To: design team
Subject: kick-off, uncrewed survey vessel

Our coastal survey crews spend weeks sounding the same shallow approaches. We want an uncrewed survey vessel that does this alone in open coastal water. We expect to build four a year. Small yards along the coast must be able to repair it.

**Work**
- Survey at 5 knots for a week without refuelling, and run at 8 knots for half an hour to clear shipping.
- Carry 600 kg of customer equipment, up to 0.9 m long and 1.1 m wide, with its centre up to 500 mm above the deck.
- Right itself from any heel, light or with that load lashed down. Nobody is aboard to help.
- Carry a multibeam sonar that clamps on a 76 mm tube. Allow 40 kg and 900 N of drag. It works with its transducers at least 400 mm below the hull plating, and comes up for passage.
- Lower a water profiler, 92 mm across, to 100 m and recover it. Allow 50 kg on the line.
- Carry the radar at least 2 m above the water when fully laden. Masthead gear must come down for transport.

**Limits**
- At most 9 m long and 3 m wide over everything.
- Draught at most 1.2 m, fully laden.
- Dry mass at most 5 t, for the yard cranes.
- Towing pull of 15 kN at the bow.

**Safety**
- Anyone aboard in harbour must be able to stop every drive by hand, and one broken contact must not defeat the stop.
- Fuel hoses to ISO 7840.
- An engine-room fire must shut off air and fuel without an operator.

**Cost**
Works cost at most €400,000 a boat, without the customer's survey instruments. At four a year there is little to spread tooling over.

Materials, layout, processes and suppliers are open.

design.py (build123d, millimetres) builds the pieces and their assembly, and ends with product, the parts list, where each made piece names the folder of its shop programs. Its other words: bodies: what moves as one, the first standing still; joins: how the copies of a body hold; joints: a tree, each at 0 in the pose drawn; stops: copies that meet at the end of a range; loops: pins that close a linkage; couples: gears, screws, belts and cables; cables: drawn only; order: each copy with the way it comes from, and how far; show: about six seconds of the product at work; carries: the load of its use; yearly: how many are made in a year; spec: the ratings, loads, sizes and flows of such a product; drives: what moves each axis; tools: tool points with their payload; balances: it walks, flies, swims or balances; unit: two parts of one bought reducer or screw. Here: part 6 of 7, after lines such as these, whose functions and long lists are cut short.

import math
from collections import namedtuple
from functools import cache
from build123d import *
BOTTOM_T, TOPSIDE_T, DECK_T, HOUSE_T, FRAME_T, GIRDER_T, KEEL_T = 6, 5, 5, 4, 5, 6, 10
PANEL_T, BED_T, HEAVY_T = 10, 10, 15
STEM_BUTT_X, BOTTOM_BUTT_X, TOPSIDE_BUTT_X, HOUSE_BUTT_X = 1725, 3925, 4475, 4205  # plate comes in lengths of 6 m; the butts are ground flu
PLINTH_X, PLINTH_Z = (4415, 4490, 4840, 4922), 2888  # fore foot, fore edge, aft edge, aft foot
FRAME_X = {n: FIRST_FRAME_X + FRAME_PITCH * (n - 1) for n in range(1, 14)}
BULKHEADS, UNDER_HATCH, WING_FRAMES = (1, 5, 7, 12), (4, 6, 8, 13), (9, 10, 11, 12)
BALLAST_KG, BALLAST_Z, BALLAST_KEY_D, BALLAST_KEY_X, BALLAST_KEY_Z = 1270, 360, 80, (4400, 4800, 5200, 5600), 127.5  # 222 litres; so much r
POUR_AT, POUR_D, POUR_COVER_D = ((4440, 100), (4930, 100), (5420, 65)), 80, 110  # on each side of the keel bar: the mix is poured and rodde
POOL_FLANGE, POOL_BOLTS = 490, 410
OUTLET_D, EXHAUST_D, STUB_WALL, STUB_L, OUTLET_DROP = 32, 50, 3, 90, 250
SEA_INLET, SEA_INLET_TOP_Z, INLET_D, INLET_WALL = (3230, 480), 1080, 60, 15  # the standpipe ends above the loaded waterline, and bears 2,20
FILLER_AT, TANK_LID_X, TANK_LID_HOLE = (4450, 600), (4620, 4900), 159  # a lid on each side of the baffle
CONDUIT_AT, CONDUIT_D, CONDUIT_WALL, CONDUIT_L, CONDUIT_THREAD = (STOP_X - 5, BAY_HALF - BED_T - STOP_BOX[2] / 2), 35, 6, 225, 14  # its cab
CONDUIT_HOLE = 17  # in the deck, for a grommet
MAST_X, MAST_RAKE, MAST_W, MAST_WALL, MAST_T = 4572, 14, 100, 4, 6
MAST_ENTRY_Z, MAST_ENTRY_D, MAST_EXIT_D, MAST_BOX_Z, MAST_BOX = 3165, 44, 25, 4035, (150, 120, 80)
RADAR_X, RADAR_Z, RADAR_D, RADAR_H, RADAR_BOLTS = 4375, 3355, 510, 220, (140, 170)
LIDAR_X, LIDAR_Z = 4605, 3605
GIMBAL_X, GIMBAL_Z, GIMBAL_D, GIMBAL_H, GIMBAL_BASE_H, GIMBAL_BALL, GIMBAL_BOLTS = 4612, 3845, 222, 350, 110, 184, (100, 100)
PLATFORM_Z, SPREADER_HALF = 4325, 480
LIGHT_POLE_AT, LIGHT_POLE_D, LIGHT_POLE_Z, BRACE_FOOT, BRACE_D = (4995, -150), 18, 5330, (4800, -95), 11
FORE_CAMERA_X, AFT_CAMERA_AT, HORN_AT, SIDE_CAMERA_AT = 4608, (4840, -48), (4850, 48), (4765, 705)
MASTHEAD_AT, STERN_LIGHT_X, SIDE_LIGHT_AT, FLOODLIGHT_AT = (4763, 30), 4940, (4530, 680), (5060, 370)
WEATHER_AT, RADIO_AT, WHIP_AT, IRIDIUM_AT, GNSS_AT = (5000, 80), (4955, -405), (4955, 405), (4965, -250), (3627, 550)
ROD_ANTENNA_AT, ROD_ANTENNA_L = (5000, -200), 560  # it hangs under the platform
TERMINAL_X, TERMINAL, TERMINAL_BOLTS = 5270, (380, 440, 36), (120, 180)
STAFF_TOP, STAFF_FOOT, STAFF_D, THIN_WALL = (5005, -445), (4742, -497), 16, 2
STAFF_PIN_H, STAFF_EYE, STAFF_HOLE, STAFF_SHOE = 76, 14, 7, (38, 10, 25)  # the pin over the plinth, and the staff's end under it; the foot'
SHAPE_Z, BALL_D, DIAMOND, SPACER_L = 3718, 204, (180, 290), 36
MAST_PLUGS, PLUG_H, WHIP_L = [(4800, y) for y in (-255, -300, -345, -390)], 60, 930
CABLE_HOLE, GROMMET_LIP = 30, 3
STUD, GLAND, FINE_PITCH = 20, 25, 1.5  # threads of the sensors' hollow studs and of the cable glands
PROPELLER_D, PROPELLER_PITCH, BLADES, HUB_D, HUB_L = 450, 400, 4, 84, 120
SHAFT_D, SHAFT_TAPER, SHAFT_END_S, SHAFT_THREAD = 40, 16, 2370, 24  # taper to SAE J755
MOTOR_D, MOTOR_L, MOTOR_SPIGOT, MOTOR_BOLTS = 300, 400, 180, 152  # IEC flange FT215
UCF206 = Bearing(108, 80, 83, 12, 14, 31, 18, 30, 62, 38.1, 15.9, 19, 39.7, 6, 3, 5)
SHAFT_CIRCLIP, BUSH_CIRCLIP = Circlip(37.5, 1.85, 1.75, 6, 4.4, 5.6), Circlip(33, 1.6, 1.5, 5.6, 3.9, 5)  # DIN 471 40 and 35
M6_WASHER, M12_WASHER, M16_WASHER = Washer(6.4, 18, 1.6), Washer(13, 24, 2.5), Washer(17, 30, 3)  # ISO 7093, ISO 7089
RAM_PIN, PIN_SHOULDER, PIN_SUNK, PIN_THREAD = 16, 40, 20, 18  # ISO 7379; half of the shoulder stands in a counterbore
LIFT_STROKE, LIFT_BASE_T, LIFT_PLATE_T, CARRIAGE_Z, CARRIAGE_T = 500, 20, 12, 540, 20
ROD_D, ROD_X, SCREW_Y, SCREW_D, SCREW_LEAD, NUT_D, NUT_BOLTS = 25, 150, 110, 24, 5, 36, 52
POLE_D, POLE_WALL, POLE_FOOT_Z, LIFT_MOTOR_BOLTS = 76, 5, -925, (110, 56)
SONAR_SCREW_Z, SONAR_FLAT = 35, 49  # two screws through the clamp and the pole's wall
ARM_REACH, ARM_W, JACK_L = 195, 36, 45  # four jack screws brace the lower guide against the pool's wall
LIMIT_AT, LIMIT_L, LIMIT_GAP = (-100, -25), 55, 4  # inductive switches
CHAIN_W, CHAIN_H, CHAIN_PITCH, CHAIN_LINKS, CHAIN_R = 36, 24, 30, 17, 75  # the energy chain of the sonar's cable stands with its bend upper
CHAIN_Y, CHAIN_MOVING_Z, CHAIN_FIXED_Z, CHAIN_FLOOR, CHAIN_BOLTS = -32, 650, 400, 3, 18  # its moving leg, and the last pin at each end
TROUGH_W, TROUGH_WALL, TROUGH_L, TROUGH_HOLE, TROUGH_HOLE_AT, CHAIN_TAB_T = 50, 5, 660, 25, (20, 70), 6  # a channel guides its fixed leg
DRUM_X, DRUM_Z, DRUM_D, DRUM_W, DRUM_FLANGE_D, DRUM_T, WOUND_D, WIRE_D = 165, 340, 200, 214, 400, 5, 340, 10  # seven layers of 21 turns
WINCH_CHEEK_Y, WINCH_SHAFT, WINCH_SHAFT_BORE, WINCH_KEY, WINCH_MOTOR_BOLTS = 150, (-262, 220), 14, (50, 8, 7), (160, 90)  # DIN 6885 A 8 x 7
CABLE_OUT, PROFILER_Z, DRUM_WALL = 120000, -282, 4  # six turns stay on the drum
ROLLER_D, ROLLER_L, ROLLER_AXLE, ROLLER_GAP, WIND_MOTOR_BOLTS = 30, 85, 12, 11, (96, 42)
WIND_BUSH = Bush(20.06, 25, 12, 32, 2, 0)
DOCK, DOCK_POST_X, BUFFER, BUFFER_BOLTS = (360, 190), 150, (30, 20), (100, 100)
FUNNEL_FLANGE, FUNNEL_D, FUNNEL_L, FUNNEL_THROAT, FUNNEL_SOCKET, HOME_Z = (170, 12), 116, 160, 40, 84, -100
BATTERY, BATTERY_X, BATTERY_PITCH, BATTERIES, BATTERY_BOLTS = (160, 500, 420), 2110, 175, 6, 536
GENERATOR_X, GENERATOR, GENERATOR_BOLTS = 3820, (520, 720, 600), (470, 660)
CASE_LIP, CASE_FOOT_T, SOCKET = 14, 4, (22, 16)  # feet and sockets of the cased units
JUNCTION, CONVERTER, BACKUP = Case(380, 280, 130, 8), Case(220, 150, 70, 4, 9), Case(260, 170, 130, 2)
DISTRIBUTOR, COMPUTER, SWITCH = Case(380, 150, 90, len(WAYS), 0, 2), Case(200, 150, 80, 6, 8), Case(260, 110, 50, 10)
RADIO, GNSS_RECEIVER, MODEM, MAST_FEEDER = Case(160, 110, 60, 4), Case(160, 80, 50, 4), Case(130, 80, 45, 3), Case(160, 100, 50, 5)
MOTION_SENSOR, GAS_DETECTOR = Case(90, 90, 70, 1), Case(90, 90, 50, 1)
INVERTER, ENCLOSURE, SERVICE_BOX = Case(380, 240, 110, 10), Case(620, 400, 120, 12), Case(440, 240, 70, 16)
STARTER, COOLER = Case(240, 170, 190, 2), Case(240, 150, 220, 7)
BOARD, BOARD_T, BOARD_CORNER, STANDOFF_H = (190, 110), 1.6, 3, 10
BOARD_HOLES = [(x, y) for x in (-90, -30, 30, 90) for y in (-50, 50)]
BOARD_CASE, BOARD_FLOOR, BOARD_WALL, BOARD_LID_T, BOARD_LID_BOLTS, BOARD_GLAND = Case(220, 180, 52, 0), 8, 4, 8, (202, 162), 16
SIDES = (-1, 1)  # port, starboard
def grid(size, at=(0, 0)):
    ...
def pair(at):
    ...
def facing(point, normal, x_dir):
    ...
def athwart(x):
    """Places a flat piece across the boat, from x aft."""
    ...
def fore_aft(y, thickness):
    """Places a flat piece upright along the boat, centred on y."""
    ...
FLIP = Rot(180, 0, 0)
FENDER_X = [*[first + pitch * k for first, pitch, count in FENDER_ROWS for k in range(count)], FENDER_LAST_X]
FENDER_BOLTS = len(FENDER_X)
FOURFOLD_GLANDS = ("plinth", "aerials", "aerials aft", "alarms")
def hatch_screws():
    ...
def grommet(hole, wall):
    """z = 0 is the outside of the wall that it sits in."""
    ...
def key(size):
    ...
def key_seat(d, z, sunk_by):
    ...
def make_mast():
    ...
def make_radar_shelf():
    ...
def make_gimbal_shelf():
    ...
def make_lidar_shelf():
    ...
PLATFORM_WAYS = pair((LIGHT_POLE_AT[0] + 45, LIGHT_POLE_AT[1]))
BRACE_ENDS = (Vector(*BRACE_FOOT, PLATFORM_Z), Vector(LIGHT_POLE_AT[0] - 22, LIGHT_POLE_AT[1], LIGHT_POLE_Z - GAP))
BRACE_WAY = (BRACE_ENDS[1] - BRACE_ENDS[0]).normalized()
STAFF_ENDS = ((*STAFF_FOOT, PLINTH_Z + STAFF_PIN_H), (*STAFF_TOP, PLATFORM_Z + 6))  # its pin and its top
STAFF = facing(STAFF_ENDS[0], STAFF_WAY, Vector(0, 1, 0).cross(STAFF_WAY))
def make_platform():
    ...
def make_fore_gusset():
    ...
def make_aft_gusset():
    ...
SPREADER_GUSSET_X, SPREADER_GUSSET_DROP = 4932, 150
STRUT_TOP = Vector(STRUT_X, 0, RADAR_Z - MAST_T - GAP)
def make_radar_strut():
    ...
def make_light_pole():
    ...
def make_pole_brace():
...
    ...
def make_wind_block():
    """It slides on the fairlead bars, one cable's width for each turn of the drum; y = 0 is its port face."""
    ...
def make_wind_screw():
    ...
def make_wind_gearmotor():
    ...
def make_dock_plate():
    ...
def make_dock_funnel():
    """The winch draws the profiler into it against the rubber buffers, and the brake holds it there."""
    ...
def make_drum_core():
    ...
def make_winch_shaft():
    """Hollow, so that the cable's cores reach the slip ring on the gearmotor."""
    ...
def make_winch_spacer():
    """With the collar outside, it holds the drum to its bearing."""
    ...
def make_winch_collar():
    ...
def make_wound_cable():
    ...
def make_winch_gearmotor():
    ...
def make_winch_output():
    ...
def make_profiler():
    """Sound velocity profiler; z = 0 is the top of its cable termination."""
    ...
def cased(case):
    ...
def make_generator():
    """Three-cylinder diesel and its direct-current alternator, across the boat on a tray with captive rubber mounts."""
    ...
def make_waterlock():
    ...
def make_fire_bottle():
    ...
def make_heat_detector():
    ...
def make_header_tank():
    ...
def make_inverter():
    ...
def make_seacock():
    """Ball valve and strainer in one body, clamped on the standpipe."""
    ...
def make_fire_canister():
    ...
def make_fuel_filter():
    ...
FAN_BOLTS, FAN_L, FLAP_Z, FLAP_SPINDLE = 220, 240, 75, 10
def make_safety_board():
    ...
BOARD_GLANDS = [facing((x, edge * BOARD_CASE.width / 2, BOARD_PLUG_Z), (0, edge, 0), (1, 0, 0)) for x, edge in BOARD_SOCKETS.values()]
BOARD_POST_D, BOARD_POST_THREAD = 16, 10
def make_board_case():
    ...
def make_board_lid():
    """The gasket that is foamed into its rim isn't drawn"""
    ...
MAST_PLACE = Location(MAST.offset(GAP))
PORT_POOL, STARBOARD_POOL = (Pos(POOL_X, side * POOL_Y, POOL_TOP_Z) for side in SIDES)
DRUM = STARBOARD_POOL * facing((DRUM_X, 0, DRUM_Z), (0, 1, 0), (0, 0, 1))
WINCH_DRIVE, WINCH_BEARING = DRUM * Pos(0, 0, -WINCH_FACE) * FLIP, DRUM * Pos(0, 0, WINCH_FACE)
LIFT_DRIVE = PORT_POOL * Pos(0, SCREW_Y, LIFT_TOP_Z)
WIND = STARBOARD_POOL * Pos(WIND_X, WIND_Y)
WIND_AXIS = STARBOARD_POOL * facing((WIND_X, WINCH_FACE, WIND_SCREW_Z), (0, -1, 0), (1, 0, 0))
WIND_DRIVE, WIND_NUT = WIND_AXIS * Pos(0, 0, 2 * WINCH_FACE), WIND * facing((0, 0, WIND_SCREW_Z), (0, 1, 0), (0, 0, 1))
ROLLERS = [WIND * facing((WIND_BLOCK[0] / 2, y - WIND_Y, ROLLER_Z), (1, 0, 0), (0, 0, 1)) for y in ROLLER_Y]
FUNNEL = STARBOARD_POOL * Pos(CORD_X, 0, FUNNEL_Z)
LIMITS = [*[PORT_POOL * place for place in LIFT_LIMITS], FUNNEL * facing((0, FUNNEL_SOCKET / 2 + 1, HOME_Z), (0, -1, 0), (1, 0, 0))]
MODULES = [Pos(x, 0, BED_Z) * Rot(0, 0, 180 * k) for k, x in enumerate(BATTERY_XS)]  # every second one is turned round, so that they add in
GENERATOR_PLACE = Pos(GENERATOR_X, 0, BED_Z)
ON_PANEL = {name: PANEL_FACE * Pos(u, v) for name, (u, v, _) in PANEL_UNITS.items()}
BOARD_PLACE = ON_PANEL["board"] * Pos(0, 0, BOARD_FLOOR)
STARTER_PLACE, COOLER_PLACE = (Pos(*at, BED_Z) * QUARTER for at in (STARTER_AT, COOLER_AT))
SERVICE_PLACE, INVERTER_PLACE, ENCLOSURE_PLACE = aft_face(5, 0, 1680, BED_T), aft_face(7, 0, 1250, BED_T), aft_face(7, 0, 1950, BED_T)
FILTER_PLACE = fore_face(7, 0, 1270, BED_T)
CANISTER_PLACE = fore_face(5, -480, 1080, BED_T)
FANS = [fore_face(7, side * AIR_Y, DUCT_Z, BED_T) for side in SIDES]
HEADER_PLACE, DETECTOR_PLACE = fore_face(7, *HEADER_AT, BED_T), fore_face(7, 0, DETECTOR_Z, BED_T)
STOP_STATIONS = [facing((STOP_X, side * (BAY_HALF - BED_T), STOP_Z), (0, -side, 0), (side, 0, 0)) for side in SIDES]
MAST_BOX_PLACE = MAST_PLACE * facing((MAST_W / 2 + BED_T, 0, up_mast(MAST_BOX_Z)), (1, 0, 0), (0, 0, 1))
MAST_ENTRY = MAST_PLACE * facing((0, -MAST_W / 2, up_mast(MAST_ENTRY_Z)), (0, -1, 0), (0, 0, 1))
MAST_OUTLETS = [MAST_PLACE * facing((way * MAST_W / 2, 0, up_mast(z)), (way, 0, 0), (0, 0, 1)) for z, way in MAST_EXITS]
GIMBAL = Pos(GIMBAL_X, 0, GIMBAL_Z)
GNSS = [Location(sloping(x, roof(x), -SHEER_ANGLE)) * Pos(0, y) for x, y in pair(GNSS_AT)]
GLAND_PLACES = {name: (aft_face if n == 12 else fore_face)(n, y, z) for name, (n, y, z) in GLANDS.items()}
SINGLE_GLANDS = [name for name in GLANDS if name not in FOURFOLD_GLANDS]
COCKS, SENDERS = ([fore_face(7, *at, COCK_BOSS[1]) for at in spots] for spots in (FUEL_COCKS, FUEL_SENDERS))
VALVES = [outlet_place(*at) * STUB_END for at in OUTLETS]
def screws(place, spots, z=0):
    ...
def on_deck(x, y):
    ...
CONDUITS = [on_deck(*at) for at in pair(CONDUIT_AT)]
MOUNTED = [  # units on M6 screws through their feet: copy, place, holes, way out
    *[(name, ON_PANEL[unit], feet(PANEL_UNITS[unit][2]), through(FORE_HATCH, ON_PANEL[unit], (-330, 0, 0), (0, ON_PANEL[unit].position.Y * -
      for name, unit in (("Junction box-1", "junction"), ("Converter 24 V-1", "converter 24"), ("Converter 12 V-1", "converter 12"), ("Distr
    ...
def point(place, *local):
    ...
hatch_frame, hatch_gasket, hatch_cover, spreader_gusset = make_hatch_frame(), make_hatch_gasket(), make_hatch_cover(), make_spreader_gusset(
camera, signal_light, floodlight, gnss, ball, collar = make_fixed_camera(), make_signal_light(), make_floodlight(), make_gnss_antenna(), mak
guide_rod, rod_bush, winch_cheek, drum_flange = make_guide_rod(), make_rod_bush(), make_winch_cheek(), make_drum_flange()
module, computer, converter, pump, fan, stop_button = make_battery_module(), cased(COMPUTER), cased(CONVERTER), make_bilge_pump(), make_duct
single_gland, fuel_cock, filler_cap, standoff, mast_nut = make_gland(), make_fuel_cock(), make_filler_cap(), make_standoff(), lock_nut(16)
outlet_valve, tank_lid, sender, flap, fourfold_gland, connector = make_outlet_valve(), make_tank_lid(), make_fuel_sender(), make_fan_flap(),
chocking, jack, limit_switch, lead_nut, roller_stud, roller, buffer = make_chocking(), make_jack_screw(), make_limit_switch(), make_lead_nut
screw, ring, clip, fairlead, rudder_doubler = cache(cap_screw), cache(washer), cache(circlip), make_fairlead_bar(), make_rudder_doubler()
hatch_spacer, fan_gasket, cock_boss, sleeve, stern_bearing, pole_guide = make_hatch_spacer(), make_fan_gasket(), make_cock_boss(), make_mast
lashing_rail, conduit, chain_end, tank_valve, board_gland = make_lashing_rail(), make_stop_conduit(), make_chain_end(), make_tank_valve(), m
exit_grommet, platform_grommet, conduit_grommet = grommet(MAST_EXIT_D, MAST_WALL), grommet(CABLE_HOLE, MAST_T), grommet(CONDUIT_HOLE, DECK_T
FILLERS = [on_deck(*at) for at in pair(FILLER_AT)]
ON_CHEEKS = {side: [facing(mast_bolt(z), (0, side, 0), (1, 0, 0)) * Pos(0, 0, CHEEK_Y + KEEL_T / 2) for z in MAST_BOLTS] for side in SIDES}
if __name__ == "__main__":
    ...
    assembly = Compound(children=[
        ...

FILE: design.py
        PORT_POOL * Pos(*TROUGH_AT) * TROUGH_ENTRY * grommet(TROUGH_HOLE, TROUGH_WALL),  # Lift grommet-1
        PORT_POOL * CHAIN_ENDS[1] * Pos(0, 0, -CHAIN_TAB_T) * make_chain_tab(),  # Chain tab-1
        *[PORT_POOL * place * chain_end for place in CHAIN_ENDS],  # Chain end
        *[at * screw(4, 10) for place in CHAIN_ENDS for at in screws(PORT_POOL * place, CHAIN_SCREWS, CHAIN_FLOOR)],  # Chain screw
        PORT_POOL * Pos(0, 0, ROD_TOP_Z) * make_lift_top(),  # Lift top-1
        PORT_POOL * Pos(0, 0, CARRIAGE_Z) * make_carriage(),  # Carriage-1
        *[place * rod_bush for place in screws(PORT_POOL, RODS, CARRIAGE_Z + CARRIAGE_T)],  # Rod bush
        *[place * clip(BUSH_CIRCLIP) for place in screws(PORT_POOL, RODS, CARRIAGE_Z + CARRIAGE_T + BUSH_GROOVE_Z)],  # Bush circlip
        PORT_POOL * Pos(0, 0, POLE_FOOT_Z) * make_sonar_pole(),  # Sonar pole-1
        PORT_POOL * Pos(0, 0, POLE_FOOT_Z + POLE_L) * make_pole_plug(),  # Pole plug-1
        PORT_POOL * Pos(0, 0, POLE_FOOT_Z) * make_sonar_head(),  # Sonar head-1
        *[PORT_POOL * Pos(0, 0, POLE_FOOT_Z) * place * screw(8, 20) for place in SONAR_SCREWS],  # Sonar screw
        PORT_POOL * Pos(0, SCREW_Y) * make_lead_screw(),  # Lead screw-1
        PORT_POOL * Pos(0, SCREW_Y, CARRIAGE_Z) * lead_nut,  # Lead nut-1
        *[place * FLIP * screw(6, 25) for place in screws(PORT_POOL, NUT_SCREWS, CARRIAGE_Z - NUT_FLANGE_T)],  # Nut screw
        LIFT_DRIVE * make_lift_gearmotor(),  # Lift gearmotor-1
        LIFT_DRIVE * screw_output(LIFT_GEAR),  # Lift output-1
        *[at * screw(6, 20) for at in screws(LIFT_DRIVE, grid(LIFT_MOTOR_BOLTS), 10)],  # Lift motor screw
        *[at * screw(10, 25) for at in screws(STARBOARD_POOL, grid((POOL_BOLTS, POOL_BOLTS)), LIFT_PLATE_T)],  # Winch base screw
        STARBOARD_POOL * make_winch_base(),  # Winch base-1
        *[STARBOARD_POOL * fore_aft(side * (WINCH_CHEEK_Y + LIFT_PLATE_T / 2), LIFT_PLATE_T) * winch_cheek for side in SIDES],  # Winch cheek
        *[place * fairlead for place in screws(STARBOARD_POOL * fore_aft(0, 2 * WINCH_CHEEK_Y), FAIRLEADS)],  # Fairlead bar
        *[STARBOARD_POOL * facing((x, side * WINCH_FACE, z), (0, side, 0), (1, 0, 0)) * screw(10, 25) for side in SIDES for x, z in FAIRLEADS],  # Fairlead screw
        WIND * make_wind_block(),  # Wind block-1
        WIND_NUT * lead_nut,  # Wind nut-1
        *[at * screw(6, 25) for at in screws(WIND_NUT * FLIP, [(x, 0) for x, _ in NUT_SCREWS], NUT_FLANGE_T)],  # Wind nut screw
        *[place * roller_stud for place in ROLLERS],  # Roller stud
        *[place * roller for place in ROLLERS],  # Wind roller
        WIND_AXIS * make_wind_screw(),  # Wind screw-1
        WIND_AXIS * Pos(0, 0, LIFT_PLATE_T) * plain_bush(WIND_BUSH),  # Wind bush-1
        WIND_DRIVE * make_wind_gearmotor(),  # Wind gearmotor-1
        WIND_DRIVE * screw_output(WIND_GEAR),  # Wind output-1
        *[at * screw(6, 20) for at in screws(WIND_DRIVE, grid(WIND_MOTOR_BOLTS), 10)],  # Wind motor screw
        *[place * fairlead for place in screws(STARBOARD_POOL, DOCK_POSTS, DOCK_Z)],  # Dock post
        *[at * screw(10, 25) for at in screws(STARBOARD_POOL, DOCK_POSTS, LIFT_PLATE_T) + screws(STARBOARD_POOL * FLIP, DOCK_POSTS, LIFT_PLATE_T - DOCK_Z)],  # Dock screw
        STARBOARD_POOL * Pos(0, 0, DOCK_Z) * make_dock_plate(),  # Dock plate-1
        *[place * buffer for place in screws(FUNNEL, grid(BUFFER_BOLTS), BUFFER[1])],  # Dock buffer
        FUNNEL * make_dock_funnel(),  # Dock funnel-1
        *[at * screw(8, 20) for at in screws(FUNNEL * FLIP, grid(BUFFER_BOLTS), FUNNEL_FLANGE[1])],  # Buffer screw
        *[place * limit_switch for place in LIMITS],  # Limit switch
        STARBOARD_POOL * Pos(*HOME_LEAD_AT, LIFT_PLATE_T) * grommet(CABLE_HOLE, LIFT_PLATE_T),  # Winch grommet-1
        DRUM * make_winch_shaft(),  # Winch shaft-1
        DRUM * Pos(0, 0, -DRUM_W / 2) * make_drum_core(),  # Drum core-1

        *[DRUM * Pos(0, 0, z) * drum_flange for z in (-DRUM_W / 2 - DRUM_T, DRUM_W / 2)],  # Drum flange
        DRUM * make_wound_cable(),  # Winch cable-1
        DRUM * key_seat(UCF206.bore, WINCH_KEY_Z, 4) * key(WINCH_KEY),  # Winch key-1
        WINCH_BEARING * bearing_housing(UCF206),  # Winch bearing housing-1
        WINCH_BEARING * outer_ring(UCF206),  # Winch bearing outer ring-1
        WINCH_BEARING * inner_ring(UCF206),  # Winch bearing inner ring-1
        DRUM * Pos(0, 0, WINCH_RING_Z - WINCH_SPACER_L) * make_winch_spacer(),  # Winch spacer-1
        DRUM * Pos(0, 0, WINCH_RING_Z + UCF206.length) * make_winch_collar(),  # Winch collar-1
        WINCH_DRIVE * make_winch_gearmotor(),  # Winch gearmotor-1
        WINCH_DRIVE * make_winch_output(),  # Winch output-1
        *[at * screw(10, 25) for at in screws(WINCH_BEARING, grid((UCF206.bolts, UCF206.bolts)), UCF206.flange)],  # Winch bearing screw
        *[at * screw(10, 20) for at in screws(WINCH_DRIVE, grid(WINCH_MOTOR_BOLTS), 10)],  # Winch motor screw
        STARBOARD_POOL * Pos(CORD_X, 0, PROFILER_Z) * make_profiler(),  # Profiler-1
        *[place * module for place in MODULES],  # Battery module
        *[at * screw(10, 20) for x in BATTERY_XS for at in screws(Pos(x, 0, BED_Z), pair((0, BATTERY_BOLTS / 2)), 8)],  # Battery screw
        GENERATOR_PLACE * make_generator(),  # Generator-1
        *[at * screw(10, 20) for at in screws(GENERATOR_PLACE, grid(GENERATOR_BOLTS), 10)],  # Generator screw
        ON_PANEL["junction"] * cased(JUNCTION),  # Junction box-1
        ON_PANEL["converter 24"] * converter,  # Converter 24 V-1
        ON_PANEL["converter 12"] * converter,  # Converter 12 V-1
        ON_PANEL["distributor"] * cased(DISTRIBUTOR),  # Distributor-1
        ON_PANEL["backup"] * cased(BACKUP),  # Backup battery-1
        *[ON_PANEL[unit] * computer for unit in ("control", "avoidance", "survey")],  # Computer
        ON_PANEL["switch"] * cased(SWITCH),  # Ethernet switch-1
        ON_PANEL["radio"] * cased(RADIO),  # Radio-1
        ON_PANEL["motion"] * cased(MOTION_SENSOR),  # Motion sensor-1
        ON_PANEL["gnss"] * cased(GNSS_RECEIVER),  # GNSS receiver-1
        ON_PANEL["iridium"] * cased(MODEM),  # Iridium modem-1
        ON_PANEL["mast"] * cased(MAST_FEEDER),  # Mast feeder-1
        ON_PANEL["gas"] * cased(GAS_DETECTOR),  # Gas detector-1
        CANISTER_PLACE * make_fire_canister(),  # Fire canister-1
        *[at * standoff for at in screws(BOARD_PLACE, BOARD_HOLES)],  # Standoff
        BOARD_PLACE * Pos(0, 0, STANDOFF_H) * make_safety_board(),  # Safety board-1
        *[at * screw(3, 6) for at in screws(BOARD_PLACE, BOARD_HOLES, STANDOFF_H + BOARD_T)],  # Board screw
        ON_PANEL["board"] * make_board_case(),  # Board case-1
        *[ON_PANEL["board"] * place * board_gland for place in BOARD_GLANDS],  # Board gland
        ON_PANEL["board"] * Pos(0, 0, BOARD_CASE.height) * make_board_lid(),  # Board lid-1
        *[at * screw(4, 16) for at in screws(ON_PANEL["board"], grid(BOARD_LID_BOLTS), BOARD_CASE.height + BOARD_LID_T)],  # Lid screw
        *[place * pump for place in PUMPS],  # Bilge pump
        *[place * outlet_valve for place in VALVES],  # Outlet valve
        STARTER_PLACE * cased(STARTER),  # Starter battery-1
        COOLER_PLACE * cased(COOLER),  # Cooling pack-1
        Pos(*WATERLOCK_AT, BED_Z) * make_waterlock(),  # Waterlock-1
        Pos(*BOTTLE_AT, BED_Z) * make_fire_bottle(),  # Fire bottle-1
        Pos(*SEA_INLET, SEA_INLET_TOP_Z) * make_seacock(),  # Seacock-1
        SERVICE_PLACE * cased(SERVICE_BOX),  # Service box-1
        FILTER_PLACE * make_fuel_filter(),  # Fuel filter-1
        HEADER_PLACE * make_header_tank(),  # Header tank-1
        DETECTOR_PLACE * make_heat_detector(),  # Heat detector-1
        *[place * tank_valve for place in COCKS[:2]],  # Tank valve
        *[place * fuel_cock for place in COCKS[2:]],  # Fuel cock
        *[place * sender for place in SENDERS],  # Fuel sender
        *[on_deck(*at) * tank_lid for x in TANK_LID_X for at in pair((x, FILLER_AT[1]))],  # Tank lid
        *[place * Pos(0, 0, STUB_L / 2) * filler_cap for place in FILLERS],  # Filler cap
        *[place * fan for place in FANS],  # Duct fan
        *[place * Pos(0, 0, FLAP_Z) * flap for place in FANS],  # Fan flap
        *[place * Pos(0, 0, -BED_T) * fan_gasket for place in FANS],  # Fan gasket
        INVERTER_PLACE * make_inverter(),  # Inverter-1
        ENCLOSURE_PLACE * cased(ENCLOSURE),  # Payload enclosure-1
        *[place * stop_button for place in STOP_STATIONS],  # Stop button
        *[at * screw(6, 12) for _, place, spots, _ in MOUNTED for at in screws(place, spots, CASE_FOOT_T)],  # Case screw
        *[GLAND_PLACES[name] * single_gland for name in SINGLE_GLANDS],  # Gland
        *[GLAND_PLACES[name] * fourfold_gland for name in FOURFOLD_GLANDS],  # Fourfold gland
        *[place * Pos(0, 0, CONDUIT_L) * single_gland for place in CONDUITS],  # Conduit gland
        *[place * Pos(0, 0, -DECK_T) * FLIP * conduit_grommet for place in CONDUITS],  # Conduit grommet
        *[Pos(*at, PLINTH_Z) * connector for at in MAST_PLUGS],  # Mast connector
        MAST_PLACE * make_mast(),  # Mast-1
        *[place * Pos(0, 0, -KEEL_T - MAST_W) * sleeve for place in ON_CHEEKS[1]],  # Mast sleeve
        *[place * ring(M16_WASHER) for side in SIDES for place in ON_CHEEKS[side]],  # Mast washer
        *[place * Pos(0, 0, M16_WASHER.thickness) * screw(16, 150) for place in ON_CHEEKS[1]],  # Mast bolt
        *[place * Pos(0, 0, M16_WASHER.thickness) * mast_nut for place in ON_CHEEKS[-1]],  # Mast nut
        MAST_ENTRY * grommet(MAST_ENTRY_D, MAST_WALL),  # Entry grommet-1
        *[place * exit_grommet for place in MAST_OUTLETS],  # Exit grommet
        *[Pos(*spot, PLATFORM_Z) * platform_grommet for spot in PLATFORM_WAYS],  # Platform grommet
        Pos(0, 0, RADAR_Z) * make_radar_shelf(),  # Radar shelf-1
        Pos(0, 0, LIDAR_Z) * make_lidar_shelf(),  # Lidar shelf-1
        Pos(0, 0, GIMBAL_Z) * make_gimbal_shelf(),  # Gimbal shelf-1
        Pos(0, 0, PLATFORM_Z) * make_platform(),  # Platform-1
        fore_aft(0, MAST_T) * make_fore_gusset(),  # Fore gusset-1
        fore_aft(0, MAST_T) * make_aft_gusset(),  # Aft gusset-1
        *[place * spreader_gusset for place in (athwart(SPREADER_GUSSET_X + MAST_T) * Rot(0, 180, 0), athwart(SPREADER_GUSSET_X))],  # Spreader gusset
        facing(STRUT_TOP, (1, 0, -1), (1, 0, 1)) * make_radar_strut(),  # Radar strut-1
        Pos(*LIGHT_POLE_AT, PLATFORM_Z - MAST_T) * make_light_pole(),  # Light pole-1
        facing(BRACE_ENDS[0], BRACE_WAY, BRACE_WAY * BRACE_WAY.Z - Vector(0, 0, 1)) * make_pole_brace(),  # Pole brace-1
        Pos(*LIGHT_POLE_AT, LIGHT_POLE_Z) * make_light_plate(),  # Light plate-1
        STAFF * make_shape_staff(),  # Shape staff-1
        Pos(*STAFF_FOOT, PLINTH_Z) * make_staff_foot(),  # Staff foot-1
        facing(STAFF_ENDS[0], (0, 1, 0), (1, 0, 0)) * Pos(0, 0, STAFF_D / 2 + 0.2) * screw(6, 25),  # Staff screw-1
        *[place * ball for place in BALLS],  # Day ball
        on_staff(SHAPE_Z) * make_day_diamond(),  # Day diamond-1
        *[place * collar for place in COLLARS],  # Staff collar
        Pos(RADAR_X, 0, RADAR_Z) * make_radome(),  # Radome-1
        Pos(RADAR_X, 0, RADAR_Z) * make_radar_scanner(),  # Radar scanner-1
        *[at * screw(8, 20) for at in screws(Pos(RADAR_X, 0, RADAR_Z) * FLIP, grid(RADAR_BOLTS), MAST_T)],  # Radar screw
        GIMBAL * make_gimbal_base(),  # Gimbal base-1
        GIMBAL * make_gimbal_yoke(),  # Gimbal yoke-1
        GIMBAL * Pos(0, 0, GIMBAL_TILT_Z) * make_gimbal_head(),  # Gimbal head-1
        *[at * screw(6, 16) for at in screws(GIMBAL * FLIP, grid(GIMBAL_BOLTS), MAST_T)],  # Gimbal screw
        Pos(LIDAR_X, 0, LIDAR_Z) * make_lidar(),  # Lidar-1
        Pos(FORE_CAMERA_X, 0, PLATFORM_Z) * camera,  # Fixed camera-1
        Pos(*AFT_CAMERA_AT, RADAR_Z - MAST_T) * Rot(0, 180, 0) * camera,  # Fixed camera-2
        *[Pos(x, y, PLINTH_Z) * Rot(0, 0, -90 * side) * camera for side, (x, y) in zip(SIDES, pair(SIDE_CAMERA_AT))],  # Fixed camera
        Pos(*MASTHEAD_AT, PLATFORM_Z) * make_masthead_light(),  # Masthead light-1
        Pos(LIGHT_POLE_AT[0] + 22, LIGHT_POLE_AT[1], LIGHT_POLE_Z + MAST_T) * signal_light,  # All-round light-1
        Pos(STERN_LIGHT_X, 0, LIDAR_Z - MAST_T) * FLIP * signal_light,  # Stern light-1
        *[Pos(*at, PLINTH_Z) * signal_light for at in pair(SIDE_LIGHT_AT)],  # Side light
        *[Pos(*at, PLATFORM_Z - MAST_T) * FLIP * floodlight for at in pair(FLOODLIGHT_AT)],  # Floodlight
        Pos(*HORN_AT, RADAR_Z) * make_horn(),  # Horn-1
        Pos(*WEATHER_AT, PLATFORM_Z) * make_weather_station(),  # Weather station-1
        Pos(*RADIO_AT, PLATFORM_Z) * make_radio_antenna(),  # Radio antenna-1
        Pos(*WHIP_AT, PLATFORM_Z) * make_whip_antenna(),  # Whip antenna-1
        Pos(*IRIDIUM_AT, PLATFORM_Z) * make_iridium_antenna(),  # Iridium antenna-1
        Pos(*ROD_ANTENNA_AT, PLATFORM_Z - MAST_T) * FLIP * make_rod_antenna(),  # Rod antenna-1
        Pos(TERMINAL_X, 0, PLATFORM_Z) * make_satellite_terminal(),  # Satellite terminal-1
        *[at * screw(6, 16) for at in screws(Pos(TERMINAL_X, 0, PLATFORM_Z) * FLIP, grid(TERMINAL_BOLTS), MAST_T)],  # Terminal screw
        MAST_BOX_PLACE * make_mast_box(),  # Mast box-1
        *[place * gnss for place in GNSS],  # GNSS antenna
    ])


# ================================================================ product
PLATE, SECTION, STAINLESS, ACETAL = "aluminium 5052-H32", "aluminium 6061-T6", "stainless steel 316", "acetal (POM)"
PAINT, BARE, WHITE, DARK = "#b4b7b8 paint", "aluminium", "white plastic", "#1c1d20 plastic"


def made(material, finish, *names):
    return {name: {"folder": name.lower().replace(" ", "_"), "material": material, "finish": finish} for name in names}


def bought(what, finish, grams, material="aluminium", **more):
    return {"bought": what, "finish": finish, "material": material, "grams": grams, **more}


def thread(male, d, pitch, start, end):
    return {"male": male, "d": d, "pitch": pitch, "from": list(start), "to": list(end)}


def tapped(spots, d, pitch):
    return [thread(False, d, pitch, (*at, 0), (*at, 2 * d)) for at in spots]


def sensor(what, finish, grams):
    """Its hollow stud screws into the plate; the sealing washer and lock nut that come with it are left out"""
    return bought(what, finish, grams, "ASA", threads=[thread(True, STUD, FINE_PITCH, (0, 0, 0), (0, 0, -14))])


def unit(what, *parts):
    return {name: bought(what, *rest) for name, *rest in parts}


def bearing_parts(name, housing, outer, inner, shell=("green paint", "cast iron"), rings=("bright steel", "bearing steel 100Cr6")):
    return [(f"{name} housing", shell[0], housing, shell[1]), (f"{name} outer ring", rings[0], outer, f"{rings[1]} with rubber seals"), (f"{name} inner ring", rings[0], inner, rings[1])]


def bearing_copies(name):
    return [f"{name} {part}-1" for part in ("housing", "outer ring", "inner ring")]


def names(piece, first, last=None):
    """Copies 1 to first, or first to last."""
    return [f"{piece}-{k}" for k in (range(first, last + 1) if last else range(1, first + 1))]


FRAMES = {n: f"{'Bulkhead' if n in BULKHEADS else 'Frame'} {n}" for n in FRAME_X}
PORT_STARBOARD = ("Port", "Starboard")
STRAKES = {plate: [f"{side} {end} {plate}" for side in PORT_STARBOARD for end in ("bow", "aft")] for plate in ("bottom", "topside", "house side")}
HATCH_SCREW_COUNT = len(hatch_screws())
# Screws in the drive, steering, lift, winch and mast are set in thread locker; all others in isolating paste, which keeps stainless and aluminium apart.
SCREWS = {"Hatch screw": "M8x20", "Fender screw": "M8x20", "Fairlead screw": "M10x25", "Anode screw": "M8x20", "Thrust screw": "M12x50", "Motor screw": "M12x35", "Stock screw": "M10x25",
          "Rod screw": "M10x25", "Nut screw": "M6x25", "Lift motor screw": "M6x20", "Lift base screw": "M10x35", "Guide screw": "M6x35", "Winch base screw": "M10x25", "Winch bearing screw": "M10x25", "Winch motor screw": "M10x20",
          "Battery screw": "M10x20", "Generator screw": "M10x20", "Board screw": "M3x6", "Lid screw": "M4x16", "Chain screw": "M4x10", "Case screw": "M6x12", "Mast bolt": "M16x150",
          "Sonar screw": "M8x20", "Radar screw": "M8x20", "Gimbal screw": "M6x16", "Terminal screw": "M6x16",
          "Nose bolt": "M8x120", "Wind nut screw": "M6x25", "Wind motor screw": "M6x20", "Dock screw": "M10x25", "Buffer screw": "M8x20", "Staff screw": "M6x25"}
FENDER = "hollow D-fender 175 x 100, EPDM, sold by the metre"  # straight as sold; the yard mitres, drills and counterbores it and bends it on by hand
RADAR = "dome radar 20 inch, 24 V 25 W, with scanner motor and rotary joint"
GIMBAL_CAMERA = "gimbal camera, daylight zoom and thermal, with a servo motor each for pan and tilt, 24 V 40 W"
MOTOR = "permanent-magnet motor 60 kW, 380 N m, 1500 rpm, 300 V, liquid-cooled, with resolver, IP67"
THRUST_UNIT = "sealed marine thrust bearing unit for a 40 mm shaft, two taper roller bearings 30210 on a clamp sleeve, 12 kN ahead and astern, bolts 102 apart"
ROLLER = "cable guide roller 30 x 85, polyamide, on a stainless stud M10"
PIECES = {
    **made(PLATE, "white paint", *STRAKES["bottom"], "Keel", "Deadwood", "Keel end", "Port keel cheek", "Starboard keel cheek", "Keel sole", "Rudder doubler", "Inlet doubler", "Bellmouth"),
    **made(PLATE, "#dcdfe0 paint", "Stem", "Stern eye"),
    **made(PLATE, PAINT, "Transom", *STRAKES["topside"], "Sheer shelf", "Main deck", "Bay wall", "Bulkhead 7", *STRAKES["house side"],
           "Foredeck", "Roof", "Port wing top", "Starboard wing top", "Plinth", "Tabernacle cheek", "Post cap", "Post doubler", "Lifting lug", "Fender boss", "Cleat", "Hatch frame", "Hatch spacer", "Pool flange", "Lashing rail",
           "Radar shelf", "Lidar shelf", "Gimbal shelf", "Platform", "Fore gusset", "Aft gusset", "Spreader gusset", "Light plate"),
    **made(PLATE, BARE, *[name for n, name in FRAMES.items() if n != 7], *[f"Wing web {n}" for n in WING_FRAMES], "Girder", "Bottom stringer", "Upper stringer", "Lower stringer",
           "House stringer", "Tank wall", "Fore lug web", "Aft lug web", "Fore lug brace", "Aft lug brace", "Fore cleat knee", "Aft cleat knee", "Stern knee", "Pour cover", "Cock boss", "Battery tray", "Engine bed", "Electronics panel", "Thrust plate", "Motor plate", "Steering shelf", "Pad",
           "Lift base", "Guide ring", "Lift top", "Winch base", "Winch cheek", "Dock plate"),
    **made(SECTION, PAINT, "Port fore rail", "Starboard fore rail", "Roof rail", "Stanchion", "Bow post", "Post pin", "Duct", "Air coaming", "Bilge outlet", "Exhaust outlet", "Scupper",
           "Port moon pool", "Starboard moon pool", "Mast", "Radar strut", "Light pole", "Pole brace", "Shape staff", "Mast sleeve", "Stop conduit"),
    **made(SECTION, "white paint", "Stern tube"),
    **made(SECTION, BARE, "Rudder tube", "Ram post", "Tiller stop", "Tiller", "Sea inlet", "Guide tube", "Chain trough"),
    "Filler neck": {"folder": "exhaust_outlet", "material": SECTION, "finish": PAINT},
    **made(STAINLESS, "stainless steel", "Rudder blade", "Rudder stock", "Stock cap", "Guide rod", "Fairlead bar", "Winch shaft", "Drum core", "Drum flange", "Winch spacer", "Sonar pole", "Carriage", "Chain tab"),
    "Dock post": {"folder": "fairlead_bar", "material": STAINLESS, "finish": "stainless steel"},
    **made(ACETAL, WHITE, "Rudder bush", "Pole guide", "Rod bush", "Wind block", "Dock funnel"),
    **made("foam", "black rubber", "Hatch gasket", "Fan gasket"),
    **made("FR4", "green", "Safety board"),
    **{name: {"bought": f"ISO4762 {size}", "material": STAINLESS, "finish": "stainless steel"} for name, size in SCREWS.items()},
    "Mast nut": {"bought": "ISO7040 M16", "material": STAINLESS, "finish": "stainless steel"},
    "Nose nut": {"bought": "ISO7040 M8", "material": STAINLESS, "finish": "stainless steel"},
    "Drive washer": {"bought": "ISO7089 M12", "material": STAINLESS, "finish": "stainless steel"},
    "Mast washer": {"bought": "ISO7089 M16", "material": STAINLESS, "finish": "stainless steel"},
    "Shaft circlip": bought("shaft circlip DIN 471 40 x 1.75, groove 37.5 x 1.85", "stainless steel", 6, "stainless spring steel 301", flexible=True),
    "Bush circlip": bought("shaft circlip DIN 471 35 x 1.5, groove 33 x 1.6", "stainless steel", 4, "stainless spring steel 301", flexible=True),
    "Foot bush": bought("flanged composite bush 16 x 18 x 17, flange 24, bronze-backed", "bronze", 9, "phosphor bronze"),
    "Wind bush": bought("flanged sintered bronze bush 20 x 25 x 14, flange 32", "bronze", 22, "phosphor bronze"),
    "Ballast": bought("ballast of graded steel shot in casting resin, 5.7 kg a litre, sold by weight", "#6b6e73 plastic", 1000 * BALLAST_KG, "epoxy resin with steel shot"),
    "Ram pin": bought("shoulder screw ISO 7379, 16 x 40, M12, stainless", "stainless steel", 115, STAINLESS, threads=[thread(True, 12, 1.75, (0, 0, 0), (0, 0, -PIN_THREAD))]),
    "Standoff": bought("male-female hexagon standoff M3 x 10 + 6", "nickel", 2, "brass",
                       threads=[thread(True, 3, 0.5, (0, 0, 0), (0, 0, -6)), thread(False, 3, 0.5, (0, 0, STANDOFF_H), (0, 0, STANDOFF_H - 7))]),
    **{name: bought(f"cable gland M25 x 1.5, {cables}, IP68", DARK, 25, "PA6", threads=[thread(True, GLAND, FINE_PITCH, (0, 0, 0), (0, 0, -8))])
       for name, cables in (("Gland", "cable 10 to 17 mm"), ("Conduit gland", "cable 10 to 17 mm"), ("Fourfold gland", "insert for four cables of 6 mm, with blanking pins"))},
    "Board gland": bought("cable gland M16 x 1.5, cable 5 to 10 mm, IP68", DARK, 8, "PA6", threads=[thread(True, BOARD_GLAND, FINE_PITCH, (0, 0, 0), (0, 0, -8))]),
    "Board case": bought("die-cast enclosure 220 x 180, IP67, with feet and a pressure vent, supplied drilled and tapped", "#8a8d90 paint", 1250, threads=[
        *[thread(False, 3, 0.5, (*at, BOARD_FLOOR), (*at, 1)) for at in BOARD_HOLES],
        *[thread(False, 4, 0.7, (*at, BOARD_CASE.height), (*at, BOARD_CASE.height - BOARD_POST_THREAD)) for at in grid(BOARD_LID_BOLTS)],
        *[thread(False, BOARD_GLAND, FINE_PITCH, point(place, 0, 0, 0), point(place, 0, 0, -BOARD_WALL)) for place in BOARD_GLANDS]]),
    "Board lid": bought("lid with gasket for the die-cast enclosure 220 x 180, IP67", "#8a8d90 paint", 460),
    "Mast connector": bought("bulkhead connector M25 x 1.5 with its keyed plug, IP68, inserts for power and Ethernet or three coaxial contacts", DARK, 140, "PA6-GF30",
                             threads=[thread(True, GLAND, FINE_PITCH, (0, 0, 0), (0, 0, -14))]),
    "Limit switch": bought("inductive proximity switch M20 x 1.5, all metals, 24 V, IP68", "stainless steel", 90, STAINLESS, threads=[thread(True, STUD, FINE_PITCH, (0, 0, 0), (0, 0, 8 - LIMIT_L))]),
    **unit("watertight aluminium deck hatch 800 x 600, bolt-on, hinged, with seal, two dogs, flush handles and a hold-open stay", ("Hatch coaming", PAINT, 3200), ("Hatch cover", PAINT, 8500)),
    **{f"{side} {length} fender": bought(FENDER, "#16181b rubber", grams, "rubber EPDM") for side in PORT_STARBOARD for length, grams in (("nose", 12500), ("bow", 19200), ("side", 58300))},
    **{f"{name} grommet": bought(f"rubber grommet for a {hole} mm hole in a {wall} mm wall", "black rubber", 6, "rubber EPDM")
       for name, hole, wall in (("Entry", MAST_ENTRY_D, MAST_WALL), ("Exit", MAST_EXIT_D, MAST_WALL), ("Platform", CABLE_HOLE, MAST_T), ("Lift", TROUGH_HOLE, TROUGH_WALL),
                                ("Winch", CABLE_HOLE, LIFT_PLATE_T), ("Conduit", CONDUIT_HOLE, DECK_T))},
    "Chain end": bought(f"end bracket of an energy chain {CHAIN_W} x {CHAIN_H}, sold as a pair with {CHAIN_LINKS} links of {CHAIN_PITCH} between them, bend radius {CHAIN_R}", DARK, 14, "PA6-GF30"),
    "Pole plug": bought("ribbed rubber tube plug 76 x 5 with cable grommet", "black rubber", 85, "rubber EPDM"),
    "Guide washer": bought("large washer ISO 7093, 6.4 x 18 x 1.6, stainless", "stainless steel", 3, STAINLESS),
    **{name: bought("large washer ISO 7093, 8.4 x 24 x 2, stainless", "stainless steel", 6, STAINLESS) for name in ("Fender washer", "Nose washer")},
    "Anode": bought("aluminium hull anode 210 x 70", "zinc", 750),
    "Propeller shaft": bought("propeller shaft 40 x 2500, stainless, 1:16 taper and keyways to SAE J755, two grooves to DIN 471", "stainless steel", 24000, STAINLESS,
                              threads=[thread(True, SHAFT_THREAD, 3, (0, 0, -HUB_L / 2), (0, 0, -HUB_L / 2 - 55))]),
    "Propeller": bought("four-blade propeller 450 x 400, area ratio 0.75, right-handed, bore 40", "bronze", 11500, "aluminium bronze"),
    "Propeller nut": bought("propeller lock nut M24 with nylon insert and anode", "zinc", 450, STAINLESS, threads=[thread(False, SHAFT_THREAD, 3, (0, 0, 0), (0, 0, 58))]),
    "Shaft key": bought("parallel key DIN6885 A 12 x 8 x 63", "stainless steel", 46, STAINLESS),
    "Propeller key": bought("parallel key DIN6885 A 10 x 8 x 90", "stainless steel", 56, STAINLESS),
    "Winch key": bought("parallel key DIN6885 A 8 x 7 x 50", "stainless steel", 21, STAINLESS),
    "Stern bearing": bought("water-lubricated shaft bearing 40 x 54 x 160, phenolic shell", "black rubber", 230, "phenolic laminate"),
    **{name: bought("epoxy chocking resin, sold by weight", "#c8641e plastic", grams, "epoxy resin") for name, grams in (("Chocking", 135), ("Thrust chock", 230))},
    **unit("face seal for a 40 mm shaft and a 70 mm stern tube, with water barb, hose clamp and clamp collar", ("Seal bellows", "black rubber", 450, "rubber NBR"), ("Seal rotor", "stainless steel", 580, STAINLESS)),
    **unit(THRUST_UNIT, *bearing_parts("Thrust bearing", 2600, 950, 1100)),
    "Coupling": bought("flexible shaft coupling 630 N m, clamp hubs with keyways, bores 40", "blackened steel", 6500, "steel C45"),
    "Motor stator": bought(MOTOR, "#b3261e paint", 72000, threads=tapped(grid((MOTOR_BOLTS, MOTOR_BOLTS)), 12, 1.75)),
    "Motor rotor": bought(MOTOR, "bright steel", 38000, "steel C45"),
    "Lip seal": bought("rotary shaft seal 50 x 72 x 8, stainless spring", "black rubber", 37, "rubber NBR"),
    **unit("electric steering actuator 12 V 40 A, 5.5 kN, stroke 203, with bronze-bushed eyes, brake and absolute sensor", ("Ram body", "black paint", 8500), ("Ram rod", "stainless steel", 1600, STAINLESS)),
    **unit("lead screw set Tr24 x 5, stainless screw with machined ends and flanged nut", ("Lead screw", "stainless steel", 1900, STAINLESS), ("Lead nut", "bronze", 280, "phosphor bronze")),
    "Jack screw": bought("levelling screw M10 x 45, stainless, with nylon pad and locking patch", "stainless steel", 35, STAINLESS, threads=[thread(True, 10, 1.5, (0, 0, -14), (0, 0, -JACK_L))]),

    **unit("worm gear motor 24 V 500 W, 10:1, 300 rpm, 12 N m, with encoder, IP67", ("Lift gearmotor", "#2b4a78 paint", 6200), ("Lift output", "bright steel", 600, STAINLESS)),
    "Sonar head": bought("multibeam echo sounder 400 kHz, 24 V 60 W, with its own inertial sensor and a pole clamp", DARK, 8500, "titanium grade 2",
                         threads=[thread(False, 8, 1.25, (0, side * SONAR_FLAT, SONAR_SCREW_Z), (0, side * POLE_D / 2, SONAR_SCREW_Z)) for side in SIDES]),
    **unit("worm gear motor 24 V 750 W, 60:1, 45 rpm, 120 N m, with spring brake, encoder and slip ring, IP67", ("Winch gearmotor", "#2b4a78 paint", 16500), ("Winch output", "bright steel", 2000, STAINLESS)),
    **unit("wash-down flanged bearing unit, size UCF206, shaft 30, bolts 83 apart: polymer housing with stainless bolt sleeves, sealed stainless insert filled with solid lubricant",
           *bearing_parts("Winch bearing", 190, 170, 140, (WHITE, "PBT-GF30"), ("stainless steel", "stainless steel 420"))),
    "Winch collar": bought("one-piece clamp collar 30 x 54 x 15, stainless", "stainless steel", 170, STAINLESS),
    "Winch cable": bought("aramid-armoured instrument cable 10 mm, 125 m", "black rubber", 13500, "TPU"),
    **unit("lead screw set Tr24 x 5, 375 long, stainless screw with machined ends and flanged nut", ("Wind screw", "stainless steel", 1100, STAINLESS), ("Wind nut", "bronze", 280, "phosphor bronze")),
    **unit("worm gear motor 24 V 40 W, 30:1, 100 rpm, 2 N m, with absolute encoder, IP67", ("Wind gearmotor", "#2b4a78 paint", 1500), ("Wind output", "bright steel", 400, STAINLESS)),
    "Roller stud": bought(ROLLER, "stainless steel", 110, STAINLESS, threads=[thread(True, 10, 1.5, (0, 0, 0), (0, 0, -16))]),
    "Wind roller": bought(ROLLER, DARK, 60, "PA6"),
    "Dock buffer": bought("rubber buffer 30 x 20, stainless stud and tapped hole M8", "black rubber", 40, "rubber CR",
                          threads=[thread(True, 8, 1.25, (0, 0, 0), (0, 0, 20)), thread(False, 8, 1.25, (0, 0, -BUFFER[1]), (0, 0, 9 - BUFFER[1]))]),
    "Profiler": bought("sound velocity profiler with sinker, 12 V 1 W", "stainless steel", 9000, "titanium grade 2"),
    "Battery module": bought("lithium iron phosphate module 51 V 7 kWh, sealed, with protection, thermistors, fuse and a relief valve for a vent hose", "#e6e6e2 paint", 52000),
    "Generator": bought("marine diesel charging set 15 kW, 300 V DC, heat exchanger, seawater pump, two run relays in series with three 12 V valve outputs, captive mounts", "#2f5f9e paint", 240000, "cast iron"),
    "Junction box": bought("traction junction box 400 V 350 A: fuses, precharge, contactors, insulation monitor, CAN", "#e07a1f paint", 9000),
    "Converter 24 V": bought("isolated converter 300 V to 24 V, 3 kW", "#33363a paint", 3900),
    "Converter 12 V": bought("isolated converter 300 V to 12 V, 800 W, with 60 A breaker", "#33363a paint", 3000),
    "Distributor": bought("distribution box 24 V 150 A with isolator, breakers, relays and two 100 A contactors in series for the deck drives", DARK, 4600, "PC V0"),
    "Backup battery": bought("lithium iron phosphate battery 24 V 30 Ah with protection and thermistor", DARK, 7500, "ABS V0"),
    "Computer": bought("fanless marine computer 24 V 45 W", "#33363a paint", 3000),
    "Ethernet switch": bought("Ethernet switch with power over Ethernet, 24 V 150 W", "#3b5b7a paint", 1400),
    "Radio": bought("AIS transponder and data radio 24 V 30 W", "#33363a paint", 1100),
    "Motion sensor": bought("inertial motion and heel sensor, 5 W over Ethernet", "#c0281e paint", 700),
    "GNSS receiver": bought("survey GNSS receiver with two antenna inputs for heading, 24 V 5 W", "#33363a paint", 700),
    "Iridium modem": bought("Iridium data modem 24 V 10 W", "#33363a paint", 450),
    "Mast feeder": bought("feed box 24 V 20 A: three breakers and an Ethernet switch on three hybrid sockets", "#3b5b7a paint", 800),
    "Gas detector": bought("hydrogen and smoke detector 24 V 1 W", "#e6e6e2 paint", 300),
    "Fire canister": bought("condensed-aerosol extinguisher for 4 m3, with thermal trigger, on its bracket", "#c0281e paint", 2000, STAINLESS),
    "Outlet valve": bought("composite non-return valve, clamp socket 32, hose tail 25", DARK, 160, "PA6-GF30"),
    "Bilge pump": bought("bilge pump 24 V 3 A, 120 l/min, with level switch and check valve", "#c0281e plastic", 1200, "ABS"),
    "Starter battery": bought("sealed starter battery 12 V 55 Ah in its box, with isolator", DARK, 18000, "PP"),
    "Cooling pack": bought("motor cooling pack: coolant pump and self-priming seawater pump 24 V 120 W, heat exchanger, fill port at the pump's inlet, tee for the diesel", "#8a8d90 paint", 8500),
    "Header tank": bought("coolant header tank 1.5 l with pressure cap 0.7 bar and level switch, on its bracket", WHITE, 500, "PP"),
    "Waterlock": bought("waterlock muffler for 50 mm hose, with check flap", "grey plastic", 2200, "PP"),
    "Fire bottle": bought("automatic clean-agent extinguisher 3 kg with a pressure switch that opens on discharge, on its foot", "#c0281e paint", 6100),
    "Heat detector": bought("marine heat detector IP67, its contact opens at 70 C, on its bracket", "#c0281e paint", 350),
    "Seacock": bought("composite seacock with strainer, 25 mm, clamp socket", DARK, 1100, "PA6-GF30"),
    "Service box": bought("sealed service box 24 V 30 A: fuses, Ethernet switch with power over Ethernet, CAN gateway, network I/O module with 4 to 20 mA and switch inputs and relay outputs", "grey plastic", 3500, "PC V0"),
    "Fuel filter": bought("diesel filter 10 micron with water separator and 12 V shut-off valve, shut without power", "#e6e6e2 paint", 1400),
    **{name: bought(f"{what}, M20 x 1.5 with sealing ring, 8 mm hose at both ends", "stainless steel", grams, STAINLESS, threads=[thread(True, STUD, FINE_PITCH, (0, 0, 0), (0, 0, -14))])
       for name, what, grams in (("Tank valve", "fire-safe solenoid fuel valve 12 V 8 W, shut without power", 480), ("Fuel cock", "fuel return cock with non-return valve", 200))},
    "Filler cap": bought("clamp-on fuel cap 50 mm with roll-over vent", DARK, 90, "PA6"),
    "Tank lid": bought("fuel tank inspection lid, 120 clear, with expanding NBR clamp ring for a 159 hole", DARK, 600, "PA6-GF30"),
    "Fuel sender": bought("pressure level sender for diesel, M20 x 1.5, 24 V, 4 to 20 mA", "stainless steel", 150, STAINLESS, threads=[thread(True, STUD, FINE_PITCH, (0, 0, 0), (0, 0, -14))]),
    **unit("duct fan 24 V 60 W, 140 mm, with watertight flap and its spring-return actuator 24 V 7 W, 4 N m, motor opens in 20 s, spring shuts in 1 s, with pendulum switch and end switch",
           ("Duct fan", DARK, 3300, "PA6-GF30"), ("Fan flap", DARK, 120, "PA6-GF30")),
    "Inverter": bought("traction inverter 400 V 250 A, 350 A peak, liquid-cooled, with bleed nipple, CAN", BARE, 12000),
    "Payload enclosure": bought("dry payload enclosure IP67 with 24 V, Ethernet and serial sockets and motor drivers of 80, 40 and 5 A on a supply of their own", "#e6e6e2 paint", 18000),
    "Stop button": bought("emergency stop station IP67, 2 NC, positive opening", "#d9b310 plastic", 300, "PC"),
    "Day ball": bought("day shape, ball 200", "#0e0f12 plastic", 300, "HDPE"),
    "Day diamond": bought("day shape, diamond 180 x 290", "#0e0f12 plastic", 260, "HDPE"),
    "Staff collar": bought("clamp collar 16 mm, nylon", WHITE, 50, "PA6"),
    "Staff foot": bought("eye foot for a 16 mm rod, stainless, stud M20 x 1.5, tapped M6", "stainless steel", 280, STAINLESS,
                         threads=[thread(True, STUD, FINE_PITCH, (0, 0, 0), (0, 0, -14)), thread(False, 6, 1, (0, STAFF_SHOE[1] - STAFF_SHOE[0] / 2, STAFF_PIN_H), (0, -STAFF_SHOE[0] / 2, STAFF_PIN_H))]),
    "Radome": bought(RADAR, WHITE, 5000, "ASA", threads=tapped(grid(RADAR_BOLTS), 8, 1.25)),
    "Radar scanner": bought(RADAR, BARE, 900),
    "Gimbal base": bought(GIMBAL_CAMERA, "white paint", 2800, threads=tapped(grid(GIMBAL_BOLTS), 6, 1)),
    **unit(GIMBAL_CAMERA, ("Gimbal yoke", "white paint", 1900), ("Gimbal head", "white paint", 1600)),
    "Lidar": sensor("lidar 360 degrees, 24 V 20 W", "#c9ccce paint", 900),
    "Fixed camera": sensor("marine network camera, 6 W over Ethernet", WHITE, 500),
    "Masthead light": sensor("masthead light 24 V 3 W", WHITE, 250),
    "All-round light": sensor("all-round white light 24 V 3 W", WHITE, 120),
    "Stern light": sensor("stern light 24 V 2 W", WHITE, 120),
    "Side light": sensor("side light 24 V 2 W, red to port and green to starboard", DARK, 120),
    "Floodlight": sensor("deck floodlight 24 V 15 W", WHITE, 400),
    "Horn": sensor("horn 24 V 40 W", "#b9bcbe plastic", 600),
    "Weather station": sensor("ultrasonic weather station 24 V 1 W on its stalk", WHITE, 450),
    "Radio antenna": sensor("data radio antenna", DARK, 200),
    "Whip antenna": sensor("VHF and AIS whip antenna", WHITE, 250),
    "Rod antenna": sensor("short-range radio with its rod antenna, 5 W over Ethernet", DARK, 400),
    "Iridium antenna": sensor("satellite telephone antenna", WHITE, 250),
    "GNSS antenna": sensor("survey GNSS antenna 5 V", WHITE, 500),
    "Satellite terminal": bought("flat satellite terminal 48 V 75 W", WHITE, 2900, "ASA", threads=tapped(grid(TERMINAL_BOLTS), 6, 1)),
    "Mast box": bought("sealed mast box 24 V 15 A: fuses, Ethernet switch with power over Ethernet, network relay module with eight 5 A outputs and a serial port, 48 V converter", DARK, 1200, "PC"),
}


def welds(pieces, *hosts):
    return [[piece, host, "weld"] for piece in ([pieces] if isinstance(pieces, str) else pieces) for host in hosts]


def frame_names(first, last):
    return [f"{FRAMES[n]}-1" for n in range(first, last + 1)]


def side_welds(k):
    """MIG seams of the port (1) or starboard (2) half of the hull. Where a plate closes a wing, a tank or the forepeak, it is welded through slots that are then ground flush"""
    wing, rail, pool = (f"{PORT_STARBOARD[k - 1]} {name}-1" for name in ("wing top", "fore rail", "moon pool"))
    (bow_bottom, aft_bottom), (bow_topside, aft_topside), (bow_house, aft_house) = ([f"{name}-1" for name in plates[2 * k - 2:2 * k]] for plates in STRAKES.values())
    webs, shelf, wall = [*[f"Wing web {n}-{k}" for n in WING_FRAMES], f"Aft lug web-{k}"], f"Sheer shelf-{k}", f"Bay wall-{k}"
    return [
        *welds(f"Girder-{k}", *frame_names(5, 13), "Transom-1", "Engine bed-1", "Thrust plate-1", "Motor plate-1", "Steering shelf-1"),
        *welds(f"Bottom stringer-{k}", *frame_names(7, 13), "Transom-1"),
        *welds([f"Upper stringer-{k}", f"Lower stringer-{k}"], *frame_names(1, 13), "Transom-1"),
        *welds(f"Tank wall-{k}", *frame_names(7, 9)),
        *welds(bow_bottom, "Stem-1", "Keel-1", f"Girder-{k}", aft_bottom, *frame_names(1, 6)),
        *welds(aft_bottom, "Keel-1", "Deadwood-1", "Keel end-1", "Stern tube-1", "Transom-1", f"Girder-{k}", f"Bottom stringer-{k}", f"Tank wall-{k}", pool, *frame_names(7, 13)),
        *welds(f"Rudder doubler-{k}", aft_bottom, "Rudder tube-1"), *welds(f"Stern knee-{k}", aft_bottom, "Frame 13-1", "Transom-1"),
        *welds(f"{PORT_STARBOARD[k - 1]} keel cheek-1", aft_bottom, "Keel-1", "Deadwood-1", "Stern tube-1", f"Keel sole-{k}"), *welds(f"Keel sole-{k}", "Keel-1"),
        *welds([bow_topside, aft_topside], f"Upper stringer-{k}", f"Lower stringer-{k}"),
        *welds(bow_topside, "Stem-1", bow_bottom, aft_bottom, shelf, "Main deck-1", aft_topside, *frame_names(1, 7)), *welds(f"Scupper-{k}", bow_topside, "Main deck-1"),
        *welds(names("Pour cover", (k - 1) * len(POUR_AT) + 1, k * len(POUR_AT)), aft_bottom),
        *welds(aft_topside, aft_bottom, "Transom-1", "Main deck-1", *frame_names(8, 13)),
        *[[boss, aft_topside if x > TOPSIDE_BUTT_X else bow_topside, "weld"] for boss, x in zip(names("Fender boss", (k - 1) * FENDER_BOLTS + 1, k * FENDER_BOLTS), FENDER_X)],
        *welds(shelf, *frame_names(1, 7), "Main deck-1", "Bow post-1"), *welds(f"Fore lug web-{k}", shelf, bow_house, "Foredeck-1"), *welds(webs, wing),
        *welds(names("Fore cleat knee", 2 * k - 1, 2 * k), shelf, bow_house), *welds(names("Aft cleat knee", 2 * k - 1, 2 * k), "Main deck-1", aft_house),
        *welds([pool, wall, f"Filler neck-{k}", f"Tank wall-{k}", f"Lashing rail-{k}", f"Stop conduit-{k}", *webs], "Main deck-1"),
        *welds(f"Pool flange-{k}", pool),
        *welds(wall, "Bulkhead 7-1", "Roof-1", wing, *webs),
        *welds(f"House stringer-{k}", *frame_names(4, 7), *webs),
        *welds(bow_house, shelf, f"House stringer-{k}", "Foredeck-1", "Roof-1", aft_house, *frame_names(1, 7), f"Cleat-{2 * k - 1}"),
        *welds(aft_house, "Main deck-1", f"House stringer-{k}", "Roof-1", "Plinth-1", wing, *webs, f"Cleat-{2 * k}"),
        *welds(wing, "Roof-1", "Main deck-1", f"Lifting lug-{k + 2}"),
        *welds(f"Lifting lug-{k}", f"Fore lug web-{k}", f"Fore lug brace-{k}"), *welds(f"Fore lug brace-{k}", "Foredeck-1", "Frame 4-1"),
        *welds(f"Lifting lug-{k + 2}", f"Aft lug web-{k}", f"Aft lug brace-{k}"), *welds(f"Aft lug brace-{k}", wing, f"Wing web 12-{k}"),
        *welds([rail, f"Stanchion-{k}", f"Lifting lug-{k}"], "Foredeck-1"), *welds(rail, f"Stanchion-{k}"),
        *welds([f"Roof rail-{k}", f"Tabernacle cheek-{k}", f"Air coaming-{k}"], "Roof-1"), *welds(f"Mast sleeve-{k}", "Mast-1"), *welds(f"Tabernacle cheek-{k}", "Plinth-1"),
        *welds(f"Stern eye-{k}", "Transom-1"), *welds(f"Tiller stop-{k}", "Steering shelf-1"),
        *welds(f"Spreader gusset-{k}", "Mast-1", "Platform-1"), *welds(f"Winch cheek-{k}", "Winch base-1"), *welds(f"Drum flange-{k}", "Drum core-1", "Winch shaft-1")]


JOINS = [
    *welds(["Keel-1", *frame_names(1, 2)], "Stem-1"), *welds(frame_names(3, 9), "Keel-1"), *welds(frame_names(11, 13), "Deadwood-1"), *side_welds(1), *side_welds(2),
    *welds("Stern tube-1", "Keel-1", "Deadwood-1", "Frame 9-1", "Frame 10-1"), *welds("Rudder tube-1", "Deadwood-1", "Keel end-1", "Steering shelf-1"),
    *welds("Battery tray-1", *frame_names(3, 5)), *welds("Engine bed-1", *frame_names(5, 7)), *welds("Electronics panel-1", "Bulkhead 5-1"),
